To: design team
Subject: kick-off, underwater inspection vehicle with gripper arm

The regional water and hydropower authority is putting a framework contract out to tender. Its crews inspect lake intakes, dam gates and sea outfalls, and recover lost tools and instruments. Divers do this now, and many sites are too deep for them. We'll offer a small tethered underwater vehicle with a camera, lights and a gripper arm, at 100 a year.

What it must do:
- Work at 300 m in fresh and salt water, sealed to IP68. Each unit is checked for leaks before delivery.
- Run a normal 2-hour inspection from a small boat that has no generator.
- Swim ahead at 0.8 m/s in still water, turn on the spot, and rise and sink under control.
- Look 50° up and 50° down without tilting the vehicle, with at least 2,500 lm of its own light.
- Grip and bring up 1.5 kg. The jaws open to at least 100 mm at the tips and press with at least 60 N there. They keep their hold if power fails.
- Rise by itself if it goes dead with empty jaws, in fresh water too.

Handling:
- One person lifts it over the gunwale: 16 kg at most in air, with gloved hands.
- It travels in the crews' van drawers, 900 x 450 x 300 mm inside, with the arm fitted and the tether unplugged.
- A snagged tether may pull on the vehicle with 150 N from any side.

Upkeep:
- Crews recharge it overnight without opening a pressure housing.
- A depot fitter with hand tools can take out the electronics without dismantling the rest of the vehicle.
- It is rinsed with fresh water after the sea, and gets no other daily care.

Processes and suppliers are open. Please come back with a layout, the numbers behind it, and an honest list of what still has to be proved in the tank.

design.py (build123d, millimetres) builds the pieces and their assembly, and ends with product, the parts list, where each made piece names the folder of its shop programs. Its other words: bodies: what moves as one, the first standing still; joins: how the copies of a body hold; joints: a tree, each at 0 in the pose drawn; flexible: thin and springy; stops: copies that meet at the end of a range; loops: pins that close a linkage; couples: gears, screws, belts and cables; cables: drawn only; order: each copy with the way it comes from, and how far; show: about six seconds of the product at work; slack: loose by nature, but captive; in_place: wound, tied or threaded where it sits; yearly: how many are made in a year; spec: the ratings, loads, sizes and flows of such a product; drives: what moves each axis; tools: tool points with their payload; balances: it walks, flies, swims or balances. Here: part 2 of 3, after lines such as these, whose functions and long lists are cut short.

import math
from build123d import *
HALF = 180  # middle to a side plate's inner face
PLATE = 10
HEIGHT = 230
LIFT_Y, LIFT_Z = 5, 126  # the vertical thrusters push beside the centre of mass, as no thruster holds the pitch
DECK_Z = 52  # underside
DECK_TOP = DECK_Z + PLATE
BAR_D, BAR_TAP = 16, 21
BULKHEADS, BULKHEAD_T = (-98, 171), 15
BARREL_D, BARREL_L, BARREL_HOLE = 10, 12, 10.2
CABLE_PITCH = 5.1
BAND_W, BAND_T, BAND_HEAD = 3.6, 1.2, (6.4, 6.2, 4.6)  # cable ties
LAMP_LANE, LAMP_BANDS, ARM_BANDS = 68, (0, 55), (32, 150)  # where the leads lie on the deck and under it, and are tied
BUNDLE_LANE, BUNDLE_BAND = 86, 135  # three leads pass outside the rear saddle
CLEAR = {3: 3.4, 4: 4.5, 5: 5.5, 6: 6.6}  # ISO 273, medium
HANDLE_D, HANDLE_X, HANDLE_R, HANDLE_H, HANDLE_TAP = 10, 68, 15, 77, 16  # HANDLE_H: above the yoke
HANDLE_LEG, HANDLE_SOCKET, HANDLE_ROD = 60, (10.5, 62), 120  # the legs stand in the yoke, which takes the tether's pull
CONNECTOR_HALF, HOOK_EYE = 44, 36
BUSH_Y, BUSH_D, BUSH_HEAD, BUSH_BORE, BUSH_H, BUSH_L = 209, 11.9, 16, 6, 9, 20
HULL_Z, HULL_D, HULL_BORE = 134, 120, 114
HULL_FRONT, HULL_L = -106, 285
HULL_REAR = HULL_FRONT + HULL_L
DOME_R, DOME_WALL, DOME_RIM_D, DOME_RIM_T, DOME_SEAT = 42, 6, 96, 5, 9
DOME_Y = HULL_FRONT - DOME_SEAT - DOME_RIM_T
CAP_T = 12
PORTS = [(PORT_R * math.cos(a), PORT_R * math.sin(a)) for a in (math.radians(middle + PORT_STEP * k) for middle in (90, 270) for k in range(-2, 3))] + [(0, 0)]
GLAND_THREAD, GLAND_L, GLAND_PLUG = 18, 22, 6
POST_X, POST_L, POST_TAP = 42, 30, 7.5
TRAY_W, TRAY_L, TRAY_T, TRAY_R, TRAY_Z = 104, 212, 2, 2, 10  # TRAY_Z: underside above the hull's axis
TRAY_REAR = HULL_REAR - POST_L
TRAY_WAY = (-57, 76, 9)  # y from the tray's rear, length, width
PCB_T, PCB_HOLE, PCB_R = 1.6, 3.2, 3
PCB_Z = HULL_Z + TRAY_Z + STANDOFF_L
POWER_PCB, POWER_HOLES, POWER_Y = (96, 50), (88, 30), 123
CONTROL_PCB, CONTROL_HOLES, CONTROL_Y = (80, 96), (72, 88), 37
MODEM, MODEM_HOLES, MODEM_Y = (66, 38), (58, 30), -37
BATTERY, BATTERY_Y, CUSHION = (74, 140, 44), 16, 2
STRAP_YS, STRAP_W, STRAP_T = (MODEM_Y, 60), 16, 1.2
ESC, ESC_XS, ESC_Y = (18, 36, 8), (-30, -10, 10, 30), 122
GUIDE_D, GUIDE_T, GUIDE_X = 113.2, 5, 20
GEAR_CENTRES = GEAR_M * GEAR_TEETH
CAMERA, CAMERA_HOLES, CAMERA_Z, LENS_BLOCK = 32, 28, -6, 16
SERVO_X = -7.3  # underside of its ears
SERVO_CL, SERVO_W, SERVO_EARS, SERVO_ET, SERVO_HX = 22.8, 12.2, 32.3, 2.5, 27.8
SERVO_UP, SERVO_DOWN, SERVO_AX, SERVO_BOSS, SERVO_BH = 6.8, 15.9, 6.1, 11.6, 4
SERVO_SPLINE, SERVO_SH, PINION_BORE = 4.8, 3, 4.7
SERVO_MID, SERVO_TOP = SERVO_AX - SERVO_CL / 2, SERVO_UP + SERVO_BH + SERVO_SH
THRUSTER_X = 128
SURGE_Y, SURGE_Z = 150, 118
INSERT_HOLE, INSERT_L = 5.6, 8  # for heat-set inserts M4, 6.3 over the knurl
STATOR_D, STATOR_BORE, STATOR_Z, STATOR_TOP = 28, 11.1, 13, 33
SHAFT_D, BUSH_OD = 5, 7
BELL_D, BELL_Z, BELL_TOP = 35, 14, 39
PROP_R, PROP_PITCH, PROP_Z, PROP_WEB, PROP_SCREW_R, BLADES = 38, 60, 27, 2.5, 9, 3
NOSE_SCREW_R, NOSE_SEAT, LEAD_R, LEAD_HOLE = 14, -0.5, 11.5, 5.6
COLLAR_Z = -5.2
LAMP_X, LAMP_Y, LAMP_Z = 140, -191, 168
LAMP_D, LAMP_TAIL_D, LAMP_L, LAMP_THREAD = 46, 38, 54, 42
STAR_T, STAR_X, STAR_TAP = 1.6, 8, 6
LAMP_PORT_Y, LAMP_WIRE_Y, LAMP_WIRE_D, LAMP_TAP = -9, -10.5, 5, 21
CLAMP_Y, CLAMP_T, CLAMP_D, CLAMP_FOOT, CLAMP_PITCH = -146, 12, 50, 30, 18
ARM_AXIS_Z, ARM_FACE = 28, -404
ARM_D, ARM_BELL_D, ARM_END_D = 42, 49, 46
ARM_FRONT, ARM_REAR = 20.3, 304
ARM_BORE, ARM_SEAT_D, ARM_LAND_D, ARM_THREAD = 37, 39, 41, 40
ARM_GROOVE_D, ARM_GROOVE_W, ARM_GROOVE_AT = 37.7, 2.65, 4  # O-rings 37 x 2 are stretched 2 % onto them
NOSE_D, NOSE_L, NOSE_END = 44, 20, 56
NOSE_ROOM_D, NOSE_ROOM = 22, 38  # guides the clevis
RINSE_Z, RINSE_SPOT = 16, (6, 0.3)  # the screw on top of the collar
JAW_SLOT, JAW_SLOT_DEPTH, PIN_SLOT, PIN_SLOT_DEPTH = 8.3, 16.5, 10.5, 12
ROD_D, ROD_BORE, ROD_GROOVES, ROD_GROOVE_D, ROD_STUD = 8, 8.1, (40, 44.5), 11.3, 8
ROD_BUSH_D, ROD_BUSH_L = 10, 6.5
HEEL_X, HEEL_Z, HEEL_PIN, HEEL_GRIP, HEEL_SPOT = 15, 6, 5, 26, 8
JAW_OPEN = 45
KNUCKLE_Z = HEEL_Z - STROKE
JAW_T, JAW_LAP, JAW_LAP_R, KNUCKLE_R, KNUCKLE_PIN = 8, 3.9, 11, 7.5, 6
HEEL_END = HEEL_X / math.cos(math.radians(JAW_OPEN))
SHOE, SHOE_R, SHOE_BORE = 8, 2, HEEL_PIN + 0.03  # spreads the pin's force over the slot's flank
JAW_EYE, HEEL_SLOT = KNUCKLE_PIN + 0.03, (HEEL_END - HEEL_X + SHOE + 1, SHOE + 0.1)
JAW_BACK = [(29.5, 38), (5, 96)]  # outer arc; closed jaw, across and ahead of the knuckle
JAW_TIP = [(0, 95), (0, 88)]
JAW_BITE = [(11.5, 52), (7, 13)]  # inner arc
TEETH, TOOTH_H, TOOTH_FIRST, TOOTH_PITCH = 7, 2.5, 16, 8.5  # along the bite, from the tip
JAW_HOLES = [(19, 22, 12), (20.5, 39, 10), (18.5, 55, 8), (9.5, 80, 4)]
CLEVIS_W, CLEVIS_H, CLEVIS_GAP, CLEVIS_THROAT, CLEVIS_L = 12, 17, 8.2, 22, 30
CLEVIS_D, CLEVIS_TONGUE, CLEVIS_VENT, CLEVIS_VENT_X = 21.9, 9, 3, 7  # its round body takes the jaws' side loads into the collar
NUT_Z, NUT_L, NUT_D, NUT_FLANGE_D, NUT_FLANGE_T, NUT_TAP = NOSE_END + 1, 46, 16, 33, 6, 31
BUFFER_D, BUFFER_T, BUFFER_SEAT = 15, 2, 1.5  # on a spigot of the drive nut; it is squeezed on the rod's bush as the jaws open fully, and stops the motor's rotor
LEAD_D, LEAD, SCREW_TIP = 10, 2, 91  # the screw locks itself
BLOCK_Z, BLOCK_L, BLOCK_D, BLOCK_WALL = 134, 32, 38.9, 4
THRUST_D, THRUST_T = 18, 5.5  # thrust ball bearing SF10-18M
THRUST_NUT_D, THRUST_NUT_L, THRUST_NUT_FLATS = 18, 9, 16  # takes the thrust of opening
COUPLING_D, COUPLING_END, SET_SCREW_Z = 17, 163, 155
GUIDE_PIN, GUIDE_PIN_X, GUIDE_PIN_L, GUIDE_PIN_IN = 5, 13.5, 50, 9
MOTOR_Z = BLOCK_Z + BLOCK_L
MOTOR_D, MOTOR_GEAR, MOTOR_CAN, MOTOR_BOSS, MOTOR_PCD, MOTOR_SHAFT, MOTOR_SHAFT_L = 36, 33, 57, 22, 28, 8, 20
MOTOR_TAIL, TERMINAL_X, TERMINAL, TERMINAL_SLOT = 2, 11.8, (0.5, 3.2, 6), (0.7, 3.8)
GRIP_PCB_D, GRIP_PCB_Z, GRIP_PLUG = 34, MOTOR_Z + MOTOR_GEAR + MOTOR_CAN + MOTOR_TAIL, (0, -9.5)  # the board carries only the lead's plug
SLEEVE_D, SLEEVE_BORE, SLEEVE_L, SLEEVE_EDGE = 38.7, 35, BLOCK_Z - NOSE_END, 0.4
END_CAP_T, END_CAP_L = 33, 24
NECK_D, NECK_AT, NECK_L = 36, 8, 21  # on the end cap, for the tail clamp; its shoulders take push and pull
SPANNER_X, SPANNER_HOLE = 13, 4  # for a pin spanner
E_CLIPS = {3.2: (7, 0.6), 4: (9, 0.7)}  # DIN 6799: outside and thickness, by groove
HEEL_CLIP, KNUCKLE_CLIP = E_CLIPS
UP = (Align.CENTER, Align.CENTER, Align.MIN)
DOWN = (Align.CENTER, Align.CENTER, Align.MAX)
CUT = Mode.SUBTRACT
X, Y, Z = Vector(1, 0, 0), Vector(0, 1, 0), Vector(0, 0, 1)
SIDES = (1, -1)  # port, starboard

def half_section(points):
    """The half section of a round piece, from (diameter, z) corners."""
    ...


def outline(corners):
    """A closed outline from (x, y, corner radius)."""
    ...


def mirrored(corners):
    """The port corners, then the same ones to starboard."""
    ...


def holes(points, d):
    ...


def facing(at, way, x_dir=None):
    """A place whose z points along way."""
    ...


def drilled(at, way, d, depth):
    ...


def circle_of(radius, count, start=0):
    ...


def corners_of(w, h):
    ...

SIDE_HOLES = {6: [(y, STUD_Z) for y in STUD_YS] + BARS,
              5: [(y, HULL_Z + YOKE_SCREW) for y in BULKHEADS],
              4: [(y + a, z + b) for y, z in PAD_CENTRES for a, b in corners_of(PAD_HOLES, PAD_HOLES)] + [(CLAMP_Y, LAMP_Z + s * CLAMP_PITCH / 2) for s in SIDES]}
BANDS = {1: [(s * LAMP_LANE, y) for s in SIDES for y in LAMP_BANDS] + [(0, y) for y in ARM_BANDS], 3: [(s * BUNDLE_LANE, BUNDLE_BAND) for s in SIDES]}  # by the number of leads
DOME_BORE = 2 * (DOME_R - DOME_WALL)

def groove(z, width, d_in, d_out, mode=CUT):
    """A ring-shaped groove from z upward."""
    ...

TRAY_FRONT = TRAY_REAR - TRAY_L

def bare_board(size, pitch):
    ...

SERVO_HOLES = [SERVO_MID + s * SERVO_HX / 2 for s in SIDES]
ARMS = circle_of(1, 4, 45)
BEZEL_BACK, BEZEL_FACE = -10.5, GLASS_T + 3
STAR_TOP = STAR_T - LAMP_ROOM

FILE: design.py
# ---- Gripper arm
ARM_LAND = [(ARM_LAND_D + 1.6, 0), (ARM_LAND_D, 2.2), (ARM_LAND_D, 12)]  # from either end
ARM_RELIEF = (END_CAP_L, 2.5, ARM_THREAD + 0.3)
ARM_MOUTH = [*ARM_LAND, (ARM_THREAD, 12.5), (ARM_THREAD, END_CAP_L), (ARM_RELIEF[2], END_CAP_L), (ARM_RELIEF[2], END_CAP_L + ARM_RELIEF[1]), (ARM_SEAT_D, END_CAP_L + ARM_RELIEF[1])]
ARM_REAR_SEAT = [(ARM_SEAT_D, 31), (ARM_BORE, 32)]
ARM_OUTSIDE = [(ARM_BELL_D - 2, ARM_FRONT), (ARM_BELL_D, ARM_FRONT + 1), (ARM_BELL_D, 42), (ARM_D, 54), (ARM_D, ARM_REAR - 38), (ARM_END_D, ARM_REAR - 30), (ARM_END_D, ARM_REAR)]
ARM_PLUG = [(ARM_LAND_D - 0.1, 0), (ARM_LAND_D - 0.1, 10), (ARM_THREAD, 11), (ARM_THREAD, 23.2), (ARM_THREAD - 1.6, END_CAP_L)]  # from the shoulder of collar or cap
ARM_PLUG_RELIEF = (11, 2.65, ARM_THREAD - 1.6)
END_CAP_HEAD = [(ARM_END_D - 3, -END_CAP_T), (ARM_END_D, 1.5 - END_CAP_T), (ARM_END_D, 0)]
END_CAP_ROOM_D, END_CAP_FLOOR = 28, 14 - END_CAP_T
NOSE_OUTSIDE = [(NOSE_D - 2, 0), (NOSE_D, 1), (NOSE_D, NOSE_L), *[(d, NOSE_L + z) for d, z in ARM_PLUG], (ARM_THREAD - 1.6, NOSE_END - 0.5), (ARM_THREAD - 2.6, NOSE_END)]
NOSE_INSIDE = [(ROD_BUSH_D + 0.8, NOSE_END), (ROD_BUSH_D, NOSE_END - 0.4), (ROD_BUSH_D, NOSE_END - ROD_BUSH_L - 0.5), (ROD_BORE, NOSE_END - ROD_BUSH_L - 0.5), (ROD_BORE, NOSE_ROOM), (NOSE_ROOM_D, NOSE_ROOM), (NOSE_ROOM_D, 0.5), (NOSE_ROOM_D + 1, 0)]
ROD_Z = KNUCKLE_Z + CLEVIS_L
ROD_L = NUT_Z - ROD_Z
ROD_END = [(4.8, -ROD_STUD), (6, 0.6 - ROD_STUD), (6, 0), (ROD_D - 1, 0), (ROD_D - 0.03, 1.5)]  # from either shoulder
ROD_RELIEF = (1.6, 4.6)  # width, diameter
THRUST_FRONT, THRUST_REAR = BLOCK_Z - THRUST_T, BLOCK_Z + BLOCK_WALL + THRUST_T
clip_groove = lambda z, d: (z - E_CLIPS[d][1] - 0.2, E_CLIPS[d][1] + 0.1, d)  # for a clip under the face at z
SCREW_OUTSIDE = [(LEAD_D - 2.6, SCREW_TIP), (LEAD_D, SCREW_TIP + 1.3), (LEAD_D, THRUST_REAR), (COUPLING_D, THRUST_REAR), (COUPLING_D, COUPLING_END - 0.5), (COUPLING_D - 1, COUPLING_END)]
SCREW_RELIEF = (THRUST_FRONT - 3.15, 3.15, LEAD_D - 2.6)
SOCKET_DEPTH = COUPLING_END - MOTOR_Z + MOTOR_SHAFT_L + 0.5
BLOCK_OUTSIDE = [(BLOCK_D, BLOCK_Z), (BLOCK_D, MOTOR_Z - 0.3), (BLOCK_D - 0.6, MOTOR_Z)]
BLOCK_INSIDE = [(MOTOR_BOSS + 1, MOTOR_Z), (MOTOR_BOSS + 0.05, MOTOR_Z - 0.5), (MOTOR_BOSS + 0.05, MOTOR_Z - 3), (THRUST_D + 1, MOTOR_Z - 3), (THRUST_D + 1, BLOCK_Z + BLOCK_WALL + 2.5),
                (THRUST_D + 0.1, BLOCK_Z + BLOCK_WALL + 2), (THRUST_D + 0.1, BLOCK_Z + BLOCK_WALL), (LEAD_D + 1, BLOCK_Z + BLOCK_WALL), (LEAD_D + 1, BLOCK_Z)]
MOTOR_HOLES, MOTOR_SCREW_SEAT, KEY_WAY = circle_of(MOTOR_PCD / 2, 4, 45), 8.2, 6
pin_outside = lambda d, grip, head: [(d - 0.8, -grip - 2.5), (d - 0.04, -grip - 2.1), (d - 0.04, 0), (head, 0), (head, 1.2), (head - 1.6, 2)]
KNUCKLE_OUTSIDE, KNUCKLE_GROOVE = pin_outside(KNUCKLE_PIN, CLEVIS_H, 9), clip_groove(-CLEVIS_H, KNUCKLE_CLIP)
HEEL_OUTSIDE, HEEL_GROOVE = pin_outside(HEEL_PIN, HEEL_GRIP, 7), clip_groove(-HEEL_GRIP, HEEL_CLIP)


def make_arm_tube():
    with BuildPart() as tube:
        revolve(half_section([*ARM_OUTSIDE, *[(d, ARM_REAR - z) for d, z in ARM_MOUTH + ARM_REAR_SEAT], (ARM_BORE, MOTOR_Z), (ARM_SEAT_D, MOTOR_Z),
                              *[(d, ARM_FRONT + z) for d, z in reversed(ARM_MOUTH)]]), Axis.Z)
    return tube.part


def make_nose_collar():
    """Guides the clevis, seals the push rod, and holds the pins on which the jaws' heels slide."""
    with BuildPart() as collar:
        revolve(half_section(NOSE_OUTSIDE + NOSE_INSIDE), Axis.Z)
        groove(NOSE_L + ARM_GROOVE_AT, ARM_GROOVE_W, ARM_GROOVE_D, NOSE_D)
        groove(NOSE_L + ARM_PLUG_RELIEF[0], *ARM_PLUG_RELIEF[1:], NOSE_D)
        for z in ROD_GROOVES:
            groove(z, ARM_GROOVE_W, ROD_D, ROD_GROOVE_D)
        Box(2 * NOSE_D, JAW_SLOT, JAW_SLOT_DEPTH, align=UP, mode=CUT)
        Box(PIN_SLOT, 2 * NOSE_D, PIN_SLOT_DEPTH, align=UP, mode=CUT)
        for s in SIDES:
            drilled((s * HEEL_X, NOSE_D / 2, HEEL_Z), (0, -1, 0), HEEL_PIN, NOSE_D)
        for way in SIDES:  # seats for the pins' heads and clips, open to the side
            with BuildSketch(Plane((0, way * HEEL_GRIP / 2, HEEL_Z), X, way * Y)):
                with Locations(*[(s * (HEEL_X + HEEL_SPOT / 2), 0) for s in SIDES]):
                    SlotCenterToCenter(HEEL_SPOT, HEEL_SPOT)
            extrude(amount=NOSE_D, mode=CUT)
        for d, depth in (RINSE_SPOT, (3, NOSE_D / 2)):  # grit is rinsed out of the guide through this thread
            drilled((0, -NOSE_D / 2, RINSE_Z), (0, 1, 0), d, depth)
    return collar.part


def make_arm_end_cap():
    """z = 0 is its shoulder, and the plug points along z."""
    with BuildPart() as cap:
        revolve(half_section([(10, -END_CAP_T), *END_CAP_HEAD, *ARM_PLUG, (END_CAP_ROOM_D, END_CAP_L), (END_CAP_ROOM_D, END_CAP_FLOOR), (10, END_CAP_FLOOR)]), Axis.Z)
        groove(ARM_GROOVE_AT, ARM_GROOVE_W, ARM_GROOVE_D, ARM_END_D)
        groove(*ARM_PLUG_RELIEF, ARM_END_D)
        groove(-NECK_AT - NECK_L, NECK_L, NECK_D, ARM_END_D)
        for s in SIDES:
            drilled((s * SPANNER_X, 0, -END_CAP_T), (0, 0, 1), SPANNER_HOLE, SPANNER_HOLE)
    return cap.part


def make_spacer_sleeve():
    with BuildPart() as sleeve:
        Cylinder(SLEEVE_D / 2, SLEEVE_L, align=UP)
        chamfer(sleeve.edges().filter_by(GeomType.CIRCLE), SLEEVE_EDGE)
        Hole(SLEEVE_BORE / 2)
    return sleeve.part


def make_bearing_block():
    with BuildPart() as block:
        revolve(half_section(BLOCK_OUTSIDE + BLOCK_INSIDE), Axis.Z)
        for x, y in MOTOR_HOLES:
            drilled((x, y, BLOCK_Z), (0, 0, 1), CLEAR[3], BLOCK_L)
            drilled((x, y, BLOCK_Z), (0, 0, 1), KEY_WAY, MOTOR_SCREW_SEAT)
        for s in SIDES:
            drilled((s * GUIDE_PIN_X, 0, BLOCK_Z), (0, 0, 1), GUIDE_PIN, GUIDE_PIN_IN + 1)
        drilled((0, 0, SET_SCREW_Z), (0, 1, 0), KEY_WAY, BLOCK_D)  # reaches the set screw
    return block.part


def make_lead_screw():
    """Lead 2; its rear end is the coupling for the motor's shaft."""
    with BuildPart() as screw:
        revolve(half_section([(0, SCREW_TIP), *SCREW_OUTSIDE, (0, COUPLING_END)]), Axis.Z)
        groove(*SCREW_RELIEF, COUPLING_D)
        drilled((0, 0, COUPLING_END), (0, 0, -1), MOTOR_SHAFT + 0.03, SOCKET_DEPTH)
        drilled((0, 0, SET_SCREW_Z), (0, 1, 0), 4, COUPLING_D)
    return screw.part


def make_thrust_nut():
    """Runs on the lead screw's thread, and sets both thrust bearings free of play."""
    with BuildPart() as nut:
        with BuildSketch():
            Circle(THRUST_NUT_D / 2)
            Circle(LEAD_D / 2, mode=CUT)
        extrude(amount=THRUST_NUT_L)
        with Locations(*[(0, s * THRUST_NUT_FLATS, 0) for s in SIDES]):
            Box(THRUST_NUT_D, THRUST_NUT_FLATS, THRUST_NUT_L / 2, align=UP, mode=CUT)
    return nut.part


NUT_OUTSIDE = [(ROD_D - 0.6, 0), (ROD_D, 0.3), (ROD_D, BUFFER_SEAT), (NUT_D - 1, BUFFER_SEAT), (NUT_D, BUFFER_SEAT + 0.5),
               (NUT_D, NUT_L - NUT_FLANGE_T), (NUT_FLANGE_D, NUT_L - NUT_FLANGE_T), (NUT_FLANGE_D, NUT_L)]
NUT_NOTCH, NUT_NOTCH_X = GUIDE_PIN + 0.3, GUIDE_PIN_X - 0.3


def make_drive_nut():
    with BuildPart() as nut:
        revolve(half_section([(0, 0), *NUT_OUTSIDE, (0, NUT_L)]), Axis.Z)
        drilled((0, 0, NUT_L), (0, 0, -1), LEAD_D, NUT_TAP)
        drilled((0, 0, NUT_L), (0, 0, -1), LEAD_D - LEAD, NUT_TAP + 1.5 * LEAD)
        drilled((0, 0, 0), (0, 0, 1), 6, NUT_L - NUT_TAP)
        with BuildSketch(Plane.XY.offset(NUT_L)):  # notches that ride on the guide pins
            with Locations(*[(s * (NUT_NOTCH_X + NUT_NOTCH), 0) for s in SIDES]):
                SlotCenterToCenter(2 * NUT_NOTCH, NUT_NOTCH)
        extrude(amount=-NUT_FLANGE_T, mode=CUT)
    return nut.part


def make_push_rod():
    with BuildPart() as rod:
        revolve(half_section([(0, -ROD_STUD), *ROD_END, *[(d, ROD_L - z) for d, z in reversed(ROD_END)], (0, ROD_L + ROD_STUD)]), Axis.Z)
        for z in (-ROD_RELIEF[0], ROD_L):
            groove(z, *ROD_RELIEF, ROD_D)
    return rod.part


CLEVIS_OUTSIDE = [(CLEVIS_D, CLEVIS_L - 0.5), (CLEVIS_D - 1, CLEVIS_L)]


def make_clevis():
    """About its pin, which lies along y; the rod enters from +z."""
    with BuildPart() as clevis:
        revolve(half_section([(0, CLEVIS_TONGUE), (CLEVIS_D, CLEVIS_TONGUE), *CLEVIS_OUTSIDE, (0, CLEVIS_L)]), Axis.Z)
        with BuildSketch(Plane.XZ):
            Circle(CLEVIS_W / 2)
            Rectangle(CLEVIS_W, CLEVIS_TONGUE, align=(Align.CENTER, Align.MIN))
            Circle(KNUCKLE_PIN / 2, mode=CUT)
        extrude(amount=CLEVIS_H / 2, both=True)
        Box(2 * CLEVIS_D, CLEVIS_GAP, 2 * CLEVIS_THROAT, mode=CUT)
        drilled((0, 0, CLEVIS_L), (0, 0, -1), 6, CLEVIS_L - CLEVIS_THROAT)
        for s in SIDES:  # the water behind it gets out
            drilled((s * CLEVIS_VENT_X, 0, CLEVIS_L), (0, 0, -1), CLEVIS_VENT, CLEVIS_L - CLEVIS_THROAT)
    return clevis.part


def jaw_pin(outside, clip_seat):
    """A headed pin of cold-drawn bar, with the groove for its clip."""
    with BuildPart() as pin:
        revolve(half_section([(0, outside[0][1]), *outside, (0, outside[-1][1])]), Axis.Z)
        groove(*clip_seat, NOSE_D)
    return pin.part


def make_knuckle_pin():
    return jaw_pin(KNUCKLE_OUTSIDE, KNUCKLE_GROOVE)


def make_heel_pin():
    return jaw_pin(HEEL_OUTSIDE, HEEL_GROOVE)


def make_jaw():
    """About its knuckle, closed: x outward, y ahead. The two jaws are alike, one turned over."""
    heel = (HEEL_END + KNUCKLE_R, 0)
    with BuildPart() as jaw:
        with BuildSketch() as shape:
            with BuildLine():
                ThreePointArc((0, KNUCKLE_R), (-KNUCKLE_R, 0), (0, -KNUCKLE_R))
                Line((0, -KNUCKLE_R), (HEEL_END, -KNUCKLE_R))
                TangentArc((HEEL_END, -KNUCKLE_R), heel, tangent=(1, 0))
                ThreePointArc(heel, *JAW_BACK)
                Polyline(JAW_BACK[1], *JAW_TIP)
                bite = ThreePointArc(JAW_TIP[1], *JAW_BITE)
                TangentArc((0, KNUCKLE_R), JAW_BITE[1], tangent=(1, 0))
            make_face()
            fillet([shape.vertices().sort_by_distance((*p, 0))[0] for p in (JAW_BACK[1], JAW_TIP[0])], 1.5)
            for along in [(TOOTH_FIRST + k * TOOTH_PITCH) / bite.length for k in range(TEETH)]:
                with Locations(bite @ along):
                    RegularPolygon(TOOTH_H, 4, rotation=bite.tangent_angle_at(along))
            Circle(JAW_EYE / 2, mode=CUT)
            with Locations(((HEEL_X + HEEL_END) / 2, 0)):
                RectangleRounded(*HEEL_SLOT, SHOE_R, mode=CUT)
            for x, y, d in JAW_HOLES:
                holes([(x, y)], d)
        extrude(amount=JAW_T / 2, both=True)
        drilled((0, 0, JAW_LAP - JAW_T / 2), (0, 0, 1), 2 * JAW_LAP_R, JAW_T)  # half lap for the other jaw
    return jaw.part


def make_heel_shoe():
    with BuildPart() as shoe:
        with BuildSketch():
            RectangleRounded(SHOE, SHOE, SHOE_R)
            Circle(SHOE_BORE / 2, mode=CUT)
        extrude(amount=JAW_T / 2, both=True)
    return shoe.part


# ---- Bought units, to their outside sizes
def make_dome():
    """About its centre."""
    with BuildPart() as dome:
        Sphere(DOME_R, arc_size1=0, align=None)
        Cylinder(DOME_RIM_D / 2, DOME_RIM_T, align=DOWN)
        Sphere(DOME_BORE / 2, arc_size1=0, align=None, mode=CUT)
        Cylinder(DOME_BORE / 2, DOME_RIM_T, align=DOWN, mode=CUT)
    return dome.part


def make_stator():
    with BuildPart() as stator:
        revolve(half_section([(STATOR_BORE, STATOR_Z), (STATOR_D - 2, STATOR_Z), (STATOR_D - 2, STATOR_Z + 3), (STATOR_D, STATOR_Z + 3), (STATOR_D, STATOR_TOP - 3),
                              (STATOR_D - 2, STATOR_TOP - 3), (STATOR_D - 2, STATOR_TOP), (STATOR_BORE, STATOR_TOP)]), Axis.Z)
        with Locations((0, 0, STATOR_Z)), PolarLocations(STATOR_D / 2, 12, 15):
            Box(7, 1.2, STATOR_TOP - STATOR_Z, align=UP, mode=CUT)
    return stator.part


def make_rotor():
    """The magnet bell with its shaft."""
    with BuildPart() as rotor:
        revolve(half_section([(0, COLLAR_Z - 1), (SHAFT_D - 1, COLLAR_Z - 1), (SHAFT_D - 0.03, COLLAR_Z - 0.5), (SHAFT_D - 0.03, STATOR_TOP + 1.1), (10, STATOR_TOP + 1.1), (10, BELL_TOP - 4), (STATOR_D + 1, BELL_TOP - 4),
                              (STATOR_D + 1, BELL_Z), (BELL_D, BELL_Z), (BELL_D, BELL_TOP - 0.6), (BELL_D - 1.2, BELL_TOP), (0, BELL_TOP)]), Axis.Z)
        for s in SIDES:
            drilled((s * PROP_SCREW_R, 0, BELL_TOP), (0, 0, -1), 3, 4)
    return rotor.part


def make_flanged_bush(bore, outside, length, flange):
    with BuildPart() as bush:
        revolve(half_section([(bore + 0.03, 1), (flange, 1), (flange, 0), (outside, 0), (outside, 1.4 - length), (outside - 0.6, 1 - length), (bore + 0.03, 1 - length)]), Axis.Z)
    return bush.part


def make_shaft_collar():
    with BuildPart() as collar:
        Cylinder(5, 6, align=UP)
        Hole(SHAFT_D / 2)
        drilled((0, 0, 3), (1, 0, 0), 3, 6)
    return collar.part


def make_gear_motor():
    """Planetary gearbox and brushed motor; the shaft points along z."""
    with BuildPart() as motor:
        Cylinder(MOTOR_D / 2, MOTOR_GEAR, align=DOWN)
        Cylinder(MOTOR_D / 2 - 0.1, MOTOR_GEAR + MOTOR_CAN, align=DOWN)
        Cylinder(MOTOR_BOSS / 2, 2.5, align=UP)
        with Locations((0, 0, -MOTOR_GEAR - MOTOR_CAN)):
            Cylinder(5.7, MOTOR_TAIL, align=DOWN)
            with Locations(*[(s * TERMINAL_X, 0) for s in SIDES]):
                Box(*TERMINAL, align=DOWN)
        for x, y in MOTOR_HOLES:
            drilled((x, y, 0), (0, 0, -1), 3, 7)
        Cylinder(MOTOR_SHAFT / 2 + 0.1, 14, mode=CUT)
    return motor.part


def make_gear_motor_shaft():
    with BuildPart() as shaft:
        with Locations((0, 0, -7)):
            Cylinder(MOTOR_SHAFT / 2, MOTOR_SHAFT_L + 7, align=UP)
        chamfer(shaft.edges().group_by(Axis.Z)[-1], 0.4)
        with Locations((0, -MOTOR_SHAFT + 1, MOTOR_SHAFT_L)):
            Box(MOTOR_SHAFT, MOTOR_SHAFT, 15, align=DOWN, mode=CUT)  # the flat
    return shaft.part


def make_thrust_race():
    """The housing washer with the caged balls."""
    with BuildPart() as race:
        revolve(half_section([(10.2, 0), (THRUST_D, 0), (THRUST_D, 1.6), (17, 1.6), (17, 3.9), (11, 3.9), (11, 1.6), (10.2, 1.6)]), Axis.Z)
    return race.part


def make_thrust_washer():
    with BuildPart() as washer:
        revolve(half_section([(LEAD_D, 3.9), (THRUST_D - 0.2, 3.9), (THRUST_D - 0.2, THRUST_T), (LEAD_D, THRUST_T)]), Axis.Z)
    return washer.part


def make_servo_case():
    with BuildPart() as case:
        with Locations((SERVO_MID, 0, -SERVO_DOWN)):
            Box(SERVO_CL, SERVO_W, SERVO_UP + SERVO_DOWN, align=UP)
        with BuildSketch():
            with Locations((SERVO_MID, 0)):
                RectangleRounded(SERVO_EARS, SERVO_W, 1)
            holes([(x, 0) for x in SERVO_HOLES], 2.2)
        extrude(amount=SERVO_ET)
        with Locations((0, 0, SERVO_UP)):
            Cylinder(SERVO_BOSS / 2, SERVO_BH, align=UP)
            with Locations((-6.6, 0)):
                Cylinder(2.8, SERVO_BH, align=UP)
        drilled((0, 0, SERVO_UP + SERVO_BH), (0, 0, -1), SERVO_SPLINE + 0.1, 2)
    return case.part


def make_servo_output():
    with BuildPart() as output:
        with Locations((0, 0, SERVO_TOP)):
            Cylinder(SERVO_SPLINE / 2, SERVO_SH + 2, align=DOWN)
        drilled((0, 0, SERVO_TOP), (0, 0, -1), 2, 4.2)
    return output.part


def make_camera():
    """Board camera with an M12 lens; the board's front lies on z = 0."""
    with BuildPart() as camera:
        with BuildSketch():
            RectangleRounded(CAMERA, CAMERA, 2)
            holes(corners_of(CAMERA_HOLES, CAMERA_HOLES), 2.4)
        extrude(amount=-PCB_T)
        Box(20, 20, 5, align=DOWN)
        Box(LENS_BLOCK, LENS_BLOCK, 8, align=UP)
        revolve(half_section([(0, 8), (12, 8), (12, 15), (16, 16), (16, 22), (13, 22), (11, 21), (0, 22)]), Axis.Z)
    return camera.part


def make_modem():
    with BuildPart() as modem:
        add(bare_board(MODEM, MODEM_HOLES))
        with Locations((0, 0, PCB_T)):
            Box(44, 24, 11, align=UP)
    return modem.part


def make_block(size, radius):
    """A battery pack or a speed controller in its sleeve, a pad, a sensor or a sachet, hanging from z = 0."""
    with BuildPart() as block:
        Box(*size, align=DOWN)
        fillet(block.edges().filter_by(Axis.Y), radius)
    return block.part


def make_strap():
    w, h = BATTERY[0], BATTERY[2] + CUSHION + TRAY_T
    with BuildPart() as strap:
        with BuildSketch(Plane.XZ):
            with Locations((0, TRAY_T - h / 2)):
                RectangleRounded(w + 2 * STRAP_T, h + 2 * STRAP_T, STRAP_T + 0.4)
                RectangleRounded(w, h, 0.4, mode=CUT)
        extrude(amount=STRAP_W / 2, both=True)
    return strap.part


def make_cable_tie(count):
    """Round so many leads, which lie side by side on z = 0, and through two holes in the deck."""
    half = count * CABLE_PITCH / 2
    loop = lambda grow: outline(mirrored([(half + grow, -PLATE - grow, 0.2 + grow), (half + grow, CABLE_PITCH + grow, 2.5 + grow)]))
    with BuildPart() as tie:
        with BuildSketch(Plane.XZ):
            add(loop(BAND_T))
            add(loop(0), mode=CUT)
        extrude(amount=BAND_W / 2, both=True)
        with Locations((-half - BAND_T / 2, 0, -PLATE)):
            Box(*BAND_HEAD, align=DOWN)
    return tie.part


def bulkhead_fitting():
    """What all M10 fittings share: thread, hexagon and the groove for an O-ring 11 x 1.5."""
    Cylinder(5, GLAND_THREAD, align=DOWN)
    with BuildSketch() as hexagon:
        RegularPolygon(8, 6, major_radius=False)
    extrude(hexagon.sketch, amount=7)
    groove(0, 1.15, 11, 15.1)


def make_penetrator():
    """The cable is potted in from outside, and its cores leave inside."""
    with BuildPart() as gland:
        bulkhead_fitting()
        with Locations((0, 0, GLAND_L)):
            Cylinder(6.5, GLAND_L - 7, align=DOWN)
        drilled((0, 0, GLAND_PLUG), (0, 0, 1), 5.6, GLAND_L)
        drilled((0, 0, 0), (0, 0, -1), 6.5, GLAND_THREAD)
        drilled((0, 0, 0), (0, 0, 1), 5, GLAND_PLUG)
    return gland.part


def make_fitting(d, height):
    """The switch with its knob, the relief valve, or the pressure sensor."""
    with BuildPart() as fitting:
        bulkhead_fitting()
        with Locations((0, 0, 7)):
            Cylinder(d / 2, height, align=UP)
        chamfer(fitting.edges().group_by(Axis.Z)[-1], 1)
    return fitting.part


def make_led_star():
    with BuildPart() as star:
        with BuildSketch():
            Circle(10.5)
            holes([(s * STAR_X, 0) for s in SIDES], 2.8)
            holes([(0, LAMP_WIRE_Y)], LAMP_WIRE_D)
        extrude(amount=STAR_T)
        Box(5, 5, STAR_T + 0.8, align=UP)
        with Locations((0, 0, STAR_T + 0.8)):
            Sphere(2.3, arc_size1=0, align=None)
    return star.part


def make_tube(outside, bore, length):
    """Glass, washers, standoffs, the gripper's buffer and the float's inserts."""
    with BuildPart() as ring:
        Cylinder(outside / 2, length, align=UP)
        if bore:
            Hole(bore / 2)
    return ring.part


def make_snap_hook():
    """Its wide end lies round the origin, its eye along y."""
    with BuildPart() as hook:
        with BuildLine():
            wide = CenterArc((0, 0), 12, 173, 194)
            eye = CenterArc((0, HOOK_EYE), 7.6, 7, 166)
            Line(wide @ 1, eye @ 0)
            Line(eye @ 1, wide @ 0)
        with BuildSketch(Plane(wide @ 0, z_dir=wide % 0)):
            Circle(2.5)
        sweep(transition=Transition.ROUND)
        with Locations(facing((wide @ 1 + eye @ 0) / 2, eye @ 0 - wide @ 1)):
            Cylinder(3.4, 22)  # the gate's locking sleeve
    return hook.part


def make_tether_connector():
    with BuildPart() as plug:
        side = [(0, CONNECTOR_HALF), (9, CONNECTOR_HALF), (14, 34), (17, 32), (17, 10), (20, 9)]
        revolve(half_section(side + [(d, -z) for d, z in reversed(side)]), Axis.Z)
    return plug.part


# ---- Standard parts
def hexagon_socket(z, across, depth):
    with BuildSketch(Plane.XY.offset(z)) as socket:
        RegularPolygon(across / 2, 6, major_radius=False)
    extrude(socket.sketch, amount=-depth, mode=CUT)


def shank(d, length):
    return [(0, -length), (0.76 * d, -length), (d, 0.12 * d - length), (d, 0)]


def make_cap_screw(d, length):
    head, key = {2: (3.8, 1.5), 2.5: (4.5, 2), 3: (5.5, 2.5)}[d]
    with BuildPart() as screw:
        revolve(half_section([*shank(d, length), (head, 0), (head, 0.9 * d), (head - 0.16 * d, d), (0, d)]), Axis.Z)
        hexagon_socket(d, key, 0.55 * d)
    return screw.part


def make_button_screw(d, length):
    head, key = 1.9 * d, {3: 2, 4: 2.5, 5: 3}[d]
    with BuildPart() as screw:
        revolve(half_section([*shank(d, length), (head, 0), (head, 0.08 * d), (0.9 * head, 0.22 * d), (0.7 * head, 0.42 * d), (0.42 * head, 0.55 * d), (0, 0.55 * d)]), Axis.Z)
        hexagon_socket(0.55 * d, key, 0.35 * d)
    return screw.part


def make_tapping_screw(d, length):
    head = 1.9 * d
    with BuildPart() as screw:
        revolve(half_section([(0, -length), (0.2 * d, -length), (d, 0.8 * d - length), (d, 0), (head, 0), (head, 0.48 * d), (0.65 * head, 0.83 * d), (0, 0.83 * d)]), Axis.Z)
        with Locations((0, 0, 0.83 * d)):
            for turn in (0, 90):
                Box(d, 0.22 * d, 0.4 * d, rotation=(0, 0, turn), align=DOWN, mode=CUT)
    return screw.part


def make_set_screw(d, length):
    with BuildPart() as screw:
        revolve(half_section([*shank(d, length), (0, 0)]), Axis.Z)
        hexagon_socket(0, d / 2, 0.39 * length)
    return screw.part


def make_rod(d, length):
    """Threaded rod, from z = 0 to -length."""
    with BuildPart() as rod:
        Cylinder(d / 2, length, align=DOWN)
        chamfer(rod.edges().filter_by(GeomType.CIRCLE), 0.1 * d)
    return rod.part


def make_dowel(d, length):
    with BuildPart() as pin:
        Cylinder(d / 2, length, align=UP)
        chamfer(pin.edges().filter_by(GeomType.CIRCLE), 0.1 * d)
    return pin.part


def make_nut(d, across, height, crown=0, dome=False):
    with BuildPart() as nut:
        with BuildSketch():
            RegularPolygon(across / 2, 6, major_radius=False)
        extrude(amount=height)
        if crown:
            Cylinder(0.475 * across, crown, align=UP)
        if dome:
            with Locations((0, 0, crown)):
                Sphere(0.475 * across, arc_size1=0, align=None)
        drilled((0, 0, 0), (0, 0, 1), d, max(height, crown))
    return nut.part


def make_insert():
    with BuildPart() as insert:
        Cylinder(INSERT_HOLE / 2, INSERT_L, align=DOWN)  # without the knurl that melts into the boss
        Hole(2)
    return insert.part


def make_barrel_nut():
    with BuildPart() as barrel:
        Cylinder(BARREL_D / 2, BARREL_L)
        chamfer(barrel.edges().filter_by(GeomType.CIRCLE), 0.5)
        Cylinder(2.5, 2 * BARREL_D, rotation=(0, 90, 0), mode=CUT)
        with Locations((0, 0, BARREL_L / 2)):
            Box(2 * BARREL_D, 1.5, 3, mode=CUT)
    return barrel.part


def make_tray_post():
    with BuildPart() as post:
        with BuildSketch():
            RegularPolygon(3.5, 6, major_radius=False)
        extrude(amount=POST_L)
        Cylinder(2, 6, align=DOWN)
        drilled((0, 0, POST_L), (0, 0, -1), 4, 10)
    return post.part


def make_o_ring(bore, cord):
    with BuildPart() as ring:
        Torus((bore + cord) / 2, cord / 2)
    return ring.part


def make_clip(groove_d):
    """It opens toward +y."""
    outside, thickness = E_CLIPS[groove_d]
    with BuildPart() as clip:
        with BuildSketch():
            Circle(outside / 2)
            Circle(groove_d / 2, mode=CUT)
            Rectangle(0.82 * groove_d, outside, align=(Align.CENTER, Align.MIN), mode=CUT)
        extrude(amount=thickness)
    return clip.part


# ---- Places
WASHER, CLAMP_WASHER = 1.6, 1
ahead = lambda x, y, z, x_dir=X: facing((x, y, z), -Y, x_dir)
at_z = lambda z: Pos(0, 0, z)
FLIP = Rot(180, 0, 0)
FLANGE = ahead(0, HULL_FRONT, HULL_Z)
CAP = facing((0, HULL_REAR, HULL_Z), Y, -X)
DOME = ahead(0, DOME_Y, HULL_Z)
SERVO = DOME * facing((SERVO_X, 0, -GEAR_CENTRES), -X, Y)
TRAY = at_z(HULL_Z + TRAY_Z)
THRUSTERS = [facing((s * THRUSTER_X, LIFT_Y, LIFT_Z), Z, s * X) for s in SIDES] + [facing((s * THRUSTER_X, SURGE_Y, SURGE_Z), Y, s * X) for s in SIDES]
PROPS = ["port vertical thruster", "starboard vertical thruster", "port surge thruster", "starboard surge thruster"]
LAMPS = [ahead(s * LAMP_X, LAMP_Y, LAMP_Z) for s in SIDES]
CLAMPS = [facing((s * LAMP_X, CLAMP_Y, LAMP_Z), -s * Y, s * X) for s in SIDES]
ARM = facing((0, ARM_FACE, ARM_AXIS_Z), Y, X)  # its y points down
END_CAP = ARM * at_z(ARM_REAR) * FLIP
MOTOR = ARM * at_z(MOTOR_Z) * FLIP
KNUCKLE = Vector(0, ARM_FACE + KNUCKLE_Z, ARM_AXIS_Z)
JAWS = [facing(KNUCKLE, -s * Z, s * X) * Rot(0, 0, -JAW_OPEN) for s in SIDES]
HEELS = [Pos(s * HEEL_X, ARM_FACE + HEEL_Z, ARM_AXIS_Z + HEEL_GRIP / 2) * Rot(0, 0, 90 * s) for s in SIDES]
SHOES = [jaw * Pos(HEEL_END, 0) for jaw in JAWS]
THRUSTS = [ARM * at_z(BLOCK_Z) * FLIP, ARM * at_z(BLOCK_Z + BLOCK_WALL)]
on_cap = lambda k: CAP * Pos(*PORTS[k], CAP_T)
GLANDS = [on_cap(k) for k in (6, 8, 5, 9, 3, 1, 7, 4)]  # four thrusters, two lamps, gripper, tether
GLANDS += [lamp * Pos(0, LAMP_PORT_Y, -LAMP_L) * FLIP for lamp in LAMPS] + [END_CAP * at_z(-END_CAP_T) * FLIP]
SWITCH, VALVE, SENSOR = on_cap(10), on_cap(2), on_cap(0)
outside = lambda s, y, z, out=0: facing((s * (HALF + PLATE + out), y, z), s * X)
HOOK = Pos(-HANDLE_X, BULKHEADS[1], HEIGHT + 6) * Rot(16, 0, -10)
CONNECTOR_AT, CONNECTOR_WAY = Vector(165, 243, 255), Vector(85, -26, 0).normalized()

# ---- Wiring
# Rails: battery 22.2 V, 60 A behind its protection board -> XT60 plug on the pack -> two 4 mm2 leads soldered into the power board,
#   where MOSFETs, worked by the sealed switch, cut every drive; 32.5 A at rated thrust, 46.5 A with all drives at their peak
#   -> four 15 A blade fuses -> four speed controllers, 7 A each, limited to 10.5 A (20 A rated) -> three cores through a penetrator to each thruster's stator
#   -> 10 A fuse -> control board, 4.5 A behind its 7 A fuse: two HV9961 current sources, 1.25 A each -> lamp LEDs; 22.2 V, 0.3 A -> modem -> 12 V -> camera
#      DRV8871 bridge, limited to 1.9 A -> two cores through the penetrators -> plug on the gripper board in the arm -> gripper motor
#      5 V, 1.5 A converter -> tilt servo; 3.3 V, 0.2 A regulator -> microcontroller, attitude sensor, compass and depth sensor (I2C), leak probe
# A shunt on the control board reads the gripper's current: opening ends at the motor's rated 1 A, and closing 0.1 s after the limit is reached. The screw then holds.
# Pulse leads run from the control board to each speed controller. The tether carries data only; a watchdog stops all motors when the link fails.
# Charging, 4 A: the charger plugs into the in-line connector in the tether's place. Two more cores lead to the power board, where a 7 A fuse and a blocking diode
#   feed the pack; a resistor keeps the connector's poles dead.
# Service: with the four tie nuts off, the rear cap and the tray draw out astern. All leads to them have slack for that.
POWER_PLUGS = {"battery": (4, 16), "switch": (-16, 20), "control": (-28, 18), "charge": (28, 18), **{f"thruster {k + 1}": (0.8 * x, -20) for k, x in enumerate(ESC_XS)}}
CONTROL_PLUGS = {"starboard lamp": (-26, 41), "gripper": (-14, 41), "power": (-2, 41), "depth": (11, 41), "port lamp": (26, 41),
                 "thrusters": (9, 32), "leak": (34, 32), "servo": (-18, -41), "modem": (0, -41), "compass": (15, -41)}
PCB_TOP = PCB_Z + PCB_T
PROBE, PROBE_Z, DESICCANT = (12, 4, 6), HULL_Z - 50, (40, 50, 6)  # the probe lies in the bilge, on the guide
COMPASS, COMPASS_Z = (18, 3, 14), HULL_Z + 46  # on the guide, as far from the pack and the drives' currents as the hull allows


def lead(d, finish, corners, first="frame", last="frame"):
    """A cable along straight runs between corners, bent round each at 3.3 diameters or more."""
    corners = [Vector(c) for c in corners]
    ways = [(b - a).normalized() for a, b in zip(corners, corners[1:])]
    through = [(corners[0], ways[0])]
    for a, corner, b, way_in, way_out in zip(corners, corners[1:], corners[2:], ways, ways[1:]):
        half = math.radians(way_in.get_angle(way_out)) / 2
        reach = max(3.3 * d * math.tan(half), 0.3 * min((corner - a).length, (b - corner).length))
        middle = corner + (way_out - way_in).normalized() * reach * math.tan(half / 2)
        through += [(corner - way_in * reach, way_in), (middle, (way_in + way_out).normalized()), (corner + way_out * reach, way_out)]
    through.append((corners[-1], ways[-1]))
    bodies = [first, *["frame"] * (len(through) - 2), last]
    return {"d": d, "finish": finish, "through": [[body, list(p), list(w)] for body, (p, w) in zip(bodies, through)]}


def socket(board, name, rise=0):
    x, y = (POWER_PLUGS if board == "power" else CONTROL_PLUGS)[name]
    return Vector(x, y + (POWER_Y if board == "power" else CONTROL_Y), PCB_TOP + rise)


def point(place, x=0, y=0, z=0):
    return (place * Pos(x, y, z)).position


BLACK, RED, YELLOW = "black rubber", "red plastic", "#d8d21e plastic"
outer_end = lambda k, out: [point(GLANDS[k], z=out), point(GLANDS[k])]
inner_end = lambda k, run: [point(GLANDS[k]), point(GLANDS[k], z=-run)]
WAY_Y, ESC_Z = TRAY_REAR + TRAY_WAY[0], HULL_Z + TRAY_Z - ESC[2] / 2
ON_DECK, UNDER_DECK = DECK_TOP + CABLE_PITCH / 2, DECK_Z - CABLE_PITCH / 2
arch = lambda a, b, rise: [a, a + Z * rise, Vector(b.X, b.Y, a.Z + rise), b]
over = lambda start, x, rise, plug: [*start, (x, TRAY_REAR + 4, PCB_TOP + rise), (x, WAY_Y + 4, PCB_TOP + rise), plug + Z * rise, plug]  # from the cap, over the power board
cables = []
for k, s in enumerate(SIDES):
    lane = lambda n, y: (s * (BUNDLE_LANE + n * CABLE_PITCH), y, ON_DECK)
    fold = lambda n, gland: [lane(n, 276), *[(s * (62 + 6 * n), y, z) for y, z in ((276, 100), (203, 100), (203, 184), (246 + 6 * n, 184))], *outer_end(gland, 55 + 6 * n)]  # slack behind the cap
    lift, surge = THRUSTERS[k], THRUSTERS[k + 2]
    cables += [
        lead(5, BLACK, [point(lift, -LEAD_R, 0, STATOR_Z), (s * (THRUSTER_X - LEAD_R), LIFT_Y, ON_DECK), lane(0, 105), *fold(0, k)]),
        lead(5, BLACK, [point(surge, -LEAD_R, 0, STATOR_Z), point(surge, -LEAD_R, 0, -48), lane(1, 102), *fold(1, k + 2)]),
        lead(5, BLACK, [*outer_end(k + 8, 39)[::-1], (s * 120, BULKHEADS[0], ON_DECK), (s * LAMP_LANE, -40, ON_DECK), (s * LAMP_LANE, 75, ON_DECK), lane(-1, 112), *fold(-1, k + 4)]),
        lead(1.5, RED, [point(LAMPS[k], 0, LAMP_WIRE_Y, STAR_TOP), point(LAMPS[k], 0, LAMP_WIRE_Y, -LAMP_L)]),
        lead(2, RED, over(inner_end(k + 4, 26), s * 17, 26, socket("control", ("port lamp", "starboard lamp")[k])))]
    for gland, x in ((k, s * ESC_XS[2]), (k + 2, s * ESC_XS[3])):
        cables.append(lead(2.8, BLACK, [*inner_end(gland, 27), (x, ESC_Y + ESC[1] / 2 + 9, ESC_Z), (x, ESC_Y + ESC[1] / 2, ESC_Z)]))
for k, x in enumerate(ESC_XS):
    plug, pulse = socket("power", f"thruster {k + 1}"), socket("control", "thrusters") + X * (2.5 * k - 3.75)
    cables += [lead(2.2, RED, [plug, plug + Z * 28, (plug.X, WAY_Y - 4, PCB_TOP + 28), (x + 3, WAY_Y - 1.5, PCB_TOP), (x + 3, WAY_Y - 1.5, ESC_Z), (x + 3, ESC_Y - ESC[1] / 2, ESC_Z)]),
               lead(1.2, "white plastic", [pulse, pulse + Z * 18, (x - 4, WAY_Y, PCB_TOP + 18), (x - 4, WAY_Y, ESC_Z), (x - 4, ESC_Y - ESC[1] / 2, ESC_Z)])]
MODEM_TOP, WINDOW_Z, GUIDE_FRONT = PCB_TOP + 11, HULL_Z + 34, TRAY_FRONT - GUIDE_T
spiral = lambda r, x: [*[point(DOME, a, b, -30 - 2 * k) for k, (a, b) in enumerate(circle_of(r, 8, 135)[:7])], (x, -76, WINDOW_Z), (x, -52, WINDOW_Z)]  # a spiral cord, which follows the tray out
coil = [point(ARM, x, y, GRIP_PCB_Z + 12.5 + k / 2) for k, (x, y) in enumerate((circle_of(15.5, 4, -45) * 4)[:13])]  # slack to draw the gripper's drive out at the front
pack, compass = socket("power", "battery"), Vector(0, GUIDE_FRONT - COMPASS[1], COMPASS_Z)
cables += [
    lead(4, RED, [(pack.X, BATTERY_Y + BATTERY[1] / 2, 112), (pack.X, 166, 112), (pack.X, 166, PCB_TOP + 21), pack + Z * 21, pack]),
    lead(1.5, RED, [*inner_end(7, 24), (POWER_PLUGS["charge"][0], 160, PCB_TOP + 22), socket("power", "charge", 22), socket("power", "charge")]),
    lead(2, RED, arch(socket("power", "control"), socket("control", "power"), 24)),
    lead(1.5, BLACK, [point(SWITCH, z=-GLAND_THREAD), point(SWITCH, z=-GLAND_THREAD - 10), (POWER_PLUGS["switch"][0], 160, PCB_TOP + 14), socket("power", "switch", 14), socket("power", "switch")]),
    lead(1.5, BLACK, over([point(SENSOR, z=-GLAND_THREAD), point(SENSOR, z=-GLAND_THREAD - 7)], -4, 31, socket("control", "depth"))),
    lead(2, RED, over([*inner_end(6, 26), (-13, 165, PCB_TOP + 10)], -13, 28, socket("control", "gripper"))),
    lead(2, YELLOW, [*inner_end(7, 28), (0, TRAY_REAR + 4, PCB_TOP + 32), (0, MODEM_Y + 6, PCB_TOP + 32), (0, MODEM_Y + 6, MODEM_TOP)]),
    lead(1.5, BLACK, arch(socket("control", "modem"), Vector(10, MODEM_Y + 8, MODEM_TOP), 20)),
    *[lead(1.2, colour, [point(SERVO, SERVO_AX, 0, -12) + X * dx, point(SERVO, 45 + dx, 0, -12) + X * dx, *spiral(46 + dx, -18 + dx), socket("control", "servo", 22) + X * dx, socket("control", "servo") + X * dx])
      for dx, colour in ((-1.8, "white plastic"), (0, RED), (1.8, BLACK))],
    lead(1.2, BLACK, [point(DOME, 13, 0, CAMERA_Z - PCB_T), point(DOME, 13, 0, -18), point(DOME, 20, -12, -30), point(DOME, 24, 20, -32), point(DOME, 12, 49, -30), *spiral(50, 13)[:-1],
                      (13, -58, WINDOW_Z), (13, -50, MODEM_TOP + 12), (13, MODEM_Y - 3, MODEM_TOP + 12), (13, MODEM_Y - 3, MODEM_TOP)], "camera"),
    lead(1.2, BLACK, [compass, compass - Y * 5, (4, compass.Y - 5, WINDOW_Z), (4, -52, WINDOW_Z), socket("control", "compass", 22), socket("control", "compass")]),
    lead(1.2, BLACK, [(0, TRAY_FRONT + PROBE[1], PROBE_Z), (0, 60, PROBE_Z), (19.5, WAY_Y, PROBE_Z + 4), (19.5, WAY_Y, PCB_TOP + 13), socket("control", "leak", 13), socket("control", "leak")]),
    lead(5, BLACK, [*outer_end(10, 44)[::-1], *[(x, y, UNDER_DECK) for x, y in ((0, 12), (0, 88), (150, 98), (150, 132), (0, 122), (0, 240))], *outer_end(6, 49)]),
    lead(1.5, RED, [point(ARM, *GRIP_PLUG, GRIP_PCB_Z + PCB_T), point(ARM, *GRIP_PLUG, GRIP_PCB_Z + 12), *coil, point(ARM, 11, 0, GRIP_PCB_Z + 19), point(ARM, z=GRIP_PCB_Z + 19), point(GLANDS[10])]),
    lead(4.5, YELLOW, [*outer_end(7, 39)[::-1], (0, 230, 178), (0, BUSH_Y, 196), (0, BUSH_Y, 256), (70, 232, 250), (150, 212, 252), (262, 176, 255), CONNECTOR_AT + CONNECTOR_WAY * 80,
                       CONNECTOR_AT + CONNECTOR_WAY * CONNECTOR_HALF], last="tether connector"),
    lead(4.5, YELLOW, [CONNECTOR_AT - CONNECTOR_WAY * CONNECTOR_HALF, CONNECTOR_AT - CONNECTOR_WAY * 125, point(HOOK, 30, 50, 34), point(HOOK, 0, HOOK_EYE, 16), point(HOOK, 0, HOOK_EYE, -4)], "tether connector", "snap hook"),
    lead(4.5, YELLOW, [point(HOOK, 0, HOOK_EYE, -4), point(HOOK, 0, HOOK_EYE, 16), (-10, 262, 262), (45, 285, 258), (125, 345, 255), (260, 385, 255), (420, 470, 255)], "snap hook")]

# ---- Product
named = lambda piece, *numbers: [f"{piece}-{n}" for n in numbers]
span = lambda piece, count, block=0: named(piece, *range(block * count + 1, (block + 1) * count + 1))
put = lambda copies, way, travel: {"put": [copies] if isinstance(copies, str) else copies, "from": list(way), "travel": travel}
stretched = lambda copies: {"put": copies, "in_place": "opened"}
group = lambda name, first, *steps: {"group": name, "steps": [{"put": [first]}, *steps]}
way_of = lambda place, *way: point(place, *way) - place.position
thread = lambda male, d, pitch, a, b: {"male": male, "d": d, "pitch": pitch, "from": list(a), "to": list(b)}
along_z = lambda male, d, pitch, z0, z1, x=0, y=0: thread(male, d, pitch, (x, y, z0), (x, y, z1))
propeller_of = lambda k: f"{('Right', 'Left')[k % 2]} propeller-{k // 2 + 1}"


def made(name, material, finish, *threads):
    return {name: {"folder": name.removesuffix(LOCK).lower().replace(" ", "_"), "material": material, "finish": finish, **({"threads": list(threads)} if threads else {})}}


def bought(name, what, material, finish, grams, *threads):
    return {name: {"bought": what, "material": material, "finish": finish, "grams": grams, **({"threads": list(threads)} if threads else {})}}


def stainless(**sizes):
    return {name.replace("_", " "): {"bought": size, "material": "stainless steel 316", "finish": "stainless steel"} for name, size in sizes.items()}


def bolt_steps(n):
    """The dome nut is locked on its stud, and the two come out as one bolt."""
    out = X * SIDES[n > len(SIDE_HOLES[6])]
    return group(f"bolt {n}", f"Frame stud{LOCK}-{n}", put(f"Dome nut-{n}", out, 12), put(f"Frame washer-{n}", -out, 34))


def thruster_steps(k):
    t, n = THRUSTERS[k], k + 1
    aft, pad = way_of(t, 0, 0, 1), way_of(t, 1, 0, 0)
    return group(f"thruster {n}", f"Thruster base-{n}", put(f"Thruster stator-{n}", aft, 25), put(f"Thruster bush-{2 * n - 1}", -aft, 10), put(f"Thruster bush-{2 * n}", aft, 10),
                 put(f"Thruster rotor-{n}", aft, 45), put(f"Shaft collar-{n}", -aft, 12), put(f"Collar screw{LOCK}-{n}", pad, 8), put(propeller_of(k), aft, 32), put(span(f"Propeller screw{LOCK}", 2, k), aft, 10),
                 put(f"Nose cone-{n}", -aft, 15), put(span("Nose screw", 2, k), -aft, 35), put(f"Thruster duct-{n}", aft, 50), put(span("Duct insert", 4, k), pad, 12),
                 *[put(screw, way_of(t, x, y, 0), 16) for screw, (x, y) in zip(span("Duct screw", 4, k), ARMS)])


def lamp_steps(k):
    n = k + 1
    return group(f"lamp {n}", f"Lamp body-{n}", put(f"Penetrator O-ring-{n + 8}", Y, 5), put(f"Penetrator-{n + 8}", Y, 25), put(f"Lamp LED-{n}", -Y, 22), put(span("LED screw", 2, k), -Y, 26),
                 put(f"Reflector-{n}", -Y, 20), put(f"Lamp O-ring-{n}", -Y, 6), put(f"Lamp glass-{n}", -Y, 6), put(f"Lamp bezel-{n}", -Y, 22))


def side_steps(k):
    n, out = k + 1, X * SIDES[k]
    return group(f"side {n}", f"Side plate-{n}", put(f"@thruster {n}", -out, 20), put(span(f"Thruster screw{LOCK}", 4, k), out, 20),
                 put(f"@thruster {n + 2}", -out, 20), put(span(f"Thruster screw{LOCK}", 4, k + 2), out, 20),
                 put(f"Lamp clamp-{n}", -out, 20), put(span("Lamp clamp screw", 2, k), out, 30), put(f"@lamp {n}", -Y, 60), put(f"Pinch screw-{n}", -out, 30))


ALUMINIUM, ACETAL, STEEL_316 = "aluminium 6061-T6", "acetal (POM)", "stainless steel 316"
MOTOR_NAME = "flooded brushless outrunner motor 2814, 200 KV, 22.2 V, 12 A, potted stator, stainless shaft 5"
GEAR_MOTOR = "planetary gear motor 36 mm, 24 V, 200 rpm, 0.9 N m, stainless shaft, with suppression capacitors"
SERVO_NAME, THRUST_NAME = "hobby servo micro 13 g, metal gears, potentiometer, 0.18 N m", "thrust ball bearing SF10-18M, stainless, 10 x 18 x 5.5"
LOCK = ", thread lock"  # in the thrusters a dry patch, as liquids craze polycarbonate; also on the threads of push rod, clevis and nose collar
FITTING_THREAD = along_z(True, 10, 1.5, 0, -GLAND_THREAD)
FITTINGS = span("Penetrator", 8) + ["Power switch-1", "Relief valve-1", "Depth sensor-1"]
CABLE_TIES = span("Lead tie", len(BANDS[1])) + span("Bundle tie", len(BANDS[3]))
JAW_TIP_AT = point(JAWS[0], 2, 92)

product = {
    "name": "Underwater ROV with gripper arm",
    "yearly": 100,
    "pieces": {
        **made("Side plate", "HDPE", "black plastic"), **made("Deck", "HDPE", "black plastic"), **made("Saddle", "HDPE", "black plastic"), **made("Yoke", "HDPE", "black plastic"),
        **made("Arm beam", "HDPE", "black plastic"), **made("Arm clamp", ACETAL, "black plastic"), **made("Tail clamp", ACETAL, "black plastic"),
        **made("Cross bar", ACETAL, "black plastic", *[along_z(False, 6, 1, s * HALF, s * (HALF - BAR_TAP)) for s in SIDES]), **made("Trim weight", STEEL_316, "stainless steel"),
        **made("Float", "foam", "#f04a18 paint"), **made("Buoyancy block", "foam", "black paint"),  # subsea PVC foam of 250 kg/m3, which works at 300 m and crushes at 500 m; the weights suit this grade
        **made("Handle", STEEL_316, "polished stainless steel", *[along_z(False, 6, 1, -HANDLE_LEG, HANDLE_TAP - HANDLE_LEG, s * HANDLE_X) for s in SIDES]), **made("Lead bush", STEEL_316, "stainless steel"),
        **made("Hull tube", ALUMINIUM, "black anodised"), **made("Front flange", ALUMINIUM, "dark grey anodised"), **made("Rear cap", ALUMINIUM, "dark grey anodised"),
        **made("Dome ring", ALUMINIUM, "black anodised"),
        **made("Tray", "aluminium 5052-H32", "aluminium"), **made("Tray guide", "ABS", "white plastic"),
        **made("Power board", "FR4", "green"), **made("Control board", "FR4", "green"), **made("Gripper board", "FR4", "green"),
        **made("Camera bracket", "PA12", "black plastic"), **made("Camera cradle", "PA12", "black plastic"), **made("Servo pinion", "PA12", "black plastic"),
        **made("Thruster duct", "PC", "#14203c plastic"), **made("Thruster base", "PC", "#14203c plastic"), **made("Nose cone", "PC", "#14203c plastic"),
        **made("Right propeller", "PA12", "black plastic"), **made("Left propeller", "PA12", "black plastic"),
        **made("Lamp body", ALUMINIUM, "black anodised", along_z(True, LAMP_THREAD, 1, 0, -9)), **made("Lamp bezel", ALUMINIUM, "black anodised", along_z(False, LAMP_THREAD, 1, BEZEL_BACK, -1)),
        **made("Reflector", ALUMINIUM, "polished aluminium"), **made("Lamp clamp", ACETAL, "black plastic"),
        **made("Arm tube", ALUMINIUM, "black anodised", along_z(False, ARM_THREAD, 1, ARM_FRONT + 12.5, ARM_FRONT + END_CAP_L), along_z(False, ARM_THREAD, 1, ARM_REAR - 12.5, ARM_REAR - END_CAP_L)),
        **made("Nose collar", ALUMINIUM, "#b01828 anodised", along_z(True, ARM_THREAD, 1, NOSE_L + 13.7, NOSE_L + END_CAP_L)),
        **made("Arm end cap", ALUMINIUM, "black anodised", along_z(True, ARM_THREAD, 1, 13.7, END_CAP_L)),
        **made("Spacer sleeve", ALUMINIUM, "aluminium"), **made("Bearing block", ALUMINIUM, "aluminium"),
        **made("Lead screw", "stainless steel 303", "stainless steel", along_z(True, LEAD_D, LEAD, SCREW_TIP, SCREW_RELIEF[0])),
        **made("Thrust nut" + LOCK, "stainless steel 303", "stainless steel", along_z(False, LEAD_D, LEAD, 0, THRUST_NUT_L)),
        **made("Drive nut", "phosphor bronze", "bronze", along_z(False, LEAD_D, LEAD, NUT_L, NUT_L - NUT_TAP), along_z(False, 6, 1, 0, 11)),
        **made("Push rod", STEEL_316, "polished stainless steel", along_z(True, 6, 1, -ROD_STUD, -ROD_RELIEF[0]), along_z(True, 6, 1, ROD_L + ROD_RELIEF[0], ROD_L + ROD_STUD)),
        **made("Clevis", ALUMINIUM, "black anodised", along_z(False, 6, 1, CLEVIS_L, CLEVIS_THROAT)),
        **made("Knuckle pin", STEEL_316, "stainless steel"), **made("Jaw", ALUMINIUM, "black anodised"), **made("Heel pin", STEEL_316, "stainless steel"), **made("Heel shoe", ACETAL, "black plastic"),
        **bought("Dome", "optical dome port, formed and annealed acrylic, 84 x 6, flange 96 x 5, 300 m", "acrylic", "clear", 87),
        **bought("Thruster stator", MOTOR_NAME, "copper on silicon steel, potted in epoxy", "dark green plastic", 56),
        **bought("Thruster rotor", MOTOR_NAME, STEEL_316, "stainless steel", 68, *[along_z(False, 3, 0.5, BELL_TOP, BELL_TOP - 4, s * PROP_SCREW_R) for s in SIDES]),
        **bought("Thruster bush", "flanged plain bush 5 x 7 x 5, flange 11, plastic, for running in water", "filled PEEK", "dark grey plastic", 0.22),
        **bought("Rod bush", "flanged plain bush 8 x 10 x 7.5, flange 15, plastic", "filled pa6 with solid lubricant", "dark grey plastic", 0.45),
        **bought("Stop buffer", "buffer washer 8 x 15 x 2, polyurethane rubber 90 Shore A", "polyurethane rubber", "black rubber", 0.3),
        **bought("Shaft collar", "shaft collar DIN 705 A 5, stainless", STEEL_316, "stainless steel", 2.7, thread(False, 3, 0.5, (5, 0, 3), (2.5, 0, 3))),
        **bought("Gripper motor", GEAR_MOTOR, "steel and zinc", "steel", 367, *[along_z(False, 3, 0.5, 0, -7, x, y) for x, y in MOTOR_HOLES]),
        **bought("Gripper motor shaft", GEAR_MOTOR, "stainless steel 303", "stainless steel", 11),
        **bought("Thrust bearing race", THRUST_NAME, "stainless steel 440C", "stainless steel", 3.2), **bought("Thrust bearing washer", THRUST_NAME, "stainless steel 440C", "stainless steel", 2),
        **bought("Tilt servo", SERVO_NAME, "pa6, glass-filled", "black plastic", 12.7),
        **bought("Tilt servo output", SERVO_NAME, "brass", "brass", 0.7, along_z(False, 2, 0.4, SERVO_TOP, SERVO_TOP - 4.2)),
        **bought("Camera", "4K board camera module 32 x 32, M12 lens 110 degrees, 12 V 2 W", "FR4 and glass", "black plastic", 18),
        **bought("Tether modem", "two-wire Ethernet tether modem module with serial port and 12 V outlet, 7 to 28 V, 3 W", "FR4", "blue plastic", 32),
        **bought("Battery", "lithium-ion battery pack 6S2P 21700, 22.2 V 10 Ah, 60 A, with balancing protection board, thermistor and XT60 socket", "lithium cells in PVC sleeve", "blue plastic", 900),
        **bought("Foam pad", "self-adhesive EPDM foam pad 74 x 140 x 2", "EPDM foam", "black rubber", 3),
        "Battery strap": {"bought": "hook-and-loop battery strap 16 x 300", "material": "fabric", "finish": "black fabric", "grams": 5, "flexible": True},
        **{name: {"bought": f"cable tie 3.6 x {length}, black UV-proof nylon, 180 N", "material": "pa66", "finish": "black plastic", "grams": 0.7, "flexible": True}
           for name, length in (("Lead tie", 140), ("Bundle tie", 200))},
        **bought("Speed controller", "reversible brushless speed controller 6S, 22.2 V 20 A, with adjustable current limit, on thermal tape", "FR4 and aluminium", "black plastic", 14),
        **bought("Leak probe", "leak sensor probe with sponge tip, 3.3 V", "FR4", "white plastic", 1), **bought("Desiccant", "silica gel sachet 10 g", "silica gel in paper", "white plastic", 10),
        **bought("Compass", "three-axis compass module 18 x 14, I2C, 3.3 V", "FR4", "blue plastic", 1.5),
        **bought("Penetrator", "potted cable penetrator M10, 5 mm cable, 300 m", ALUMINIUM, "#b01828 anodised", 11, FITTING_THREAD),
        **bought("Power switch", "sealed rotary power switch M10, 26 V 5 A, 300 m", ALUMINIUM, "#b01828 anodised", 18, FITTING_THREAD),
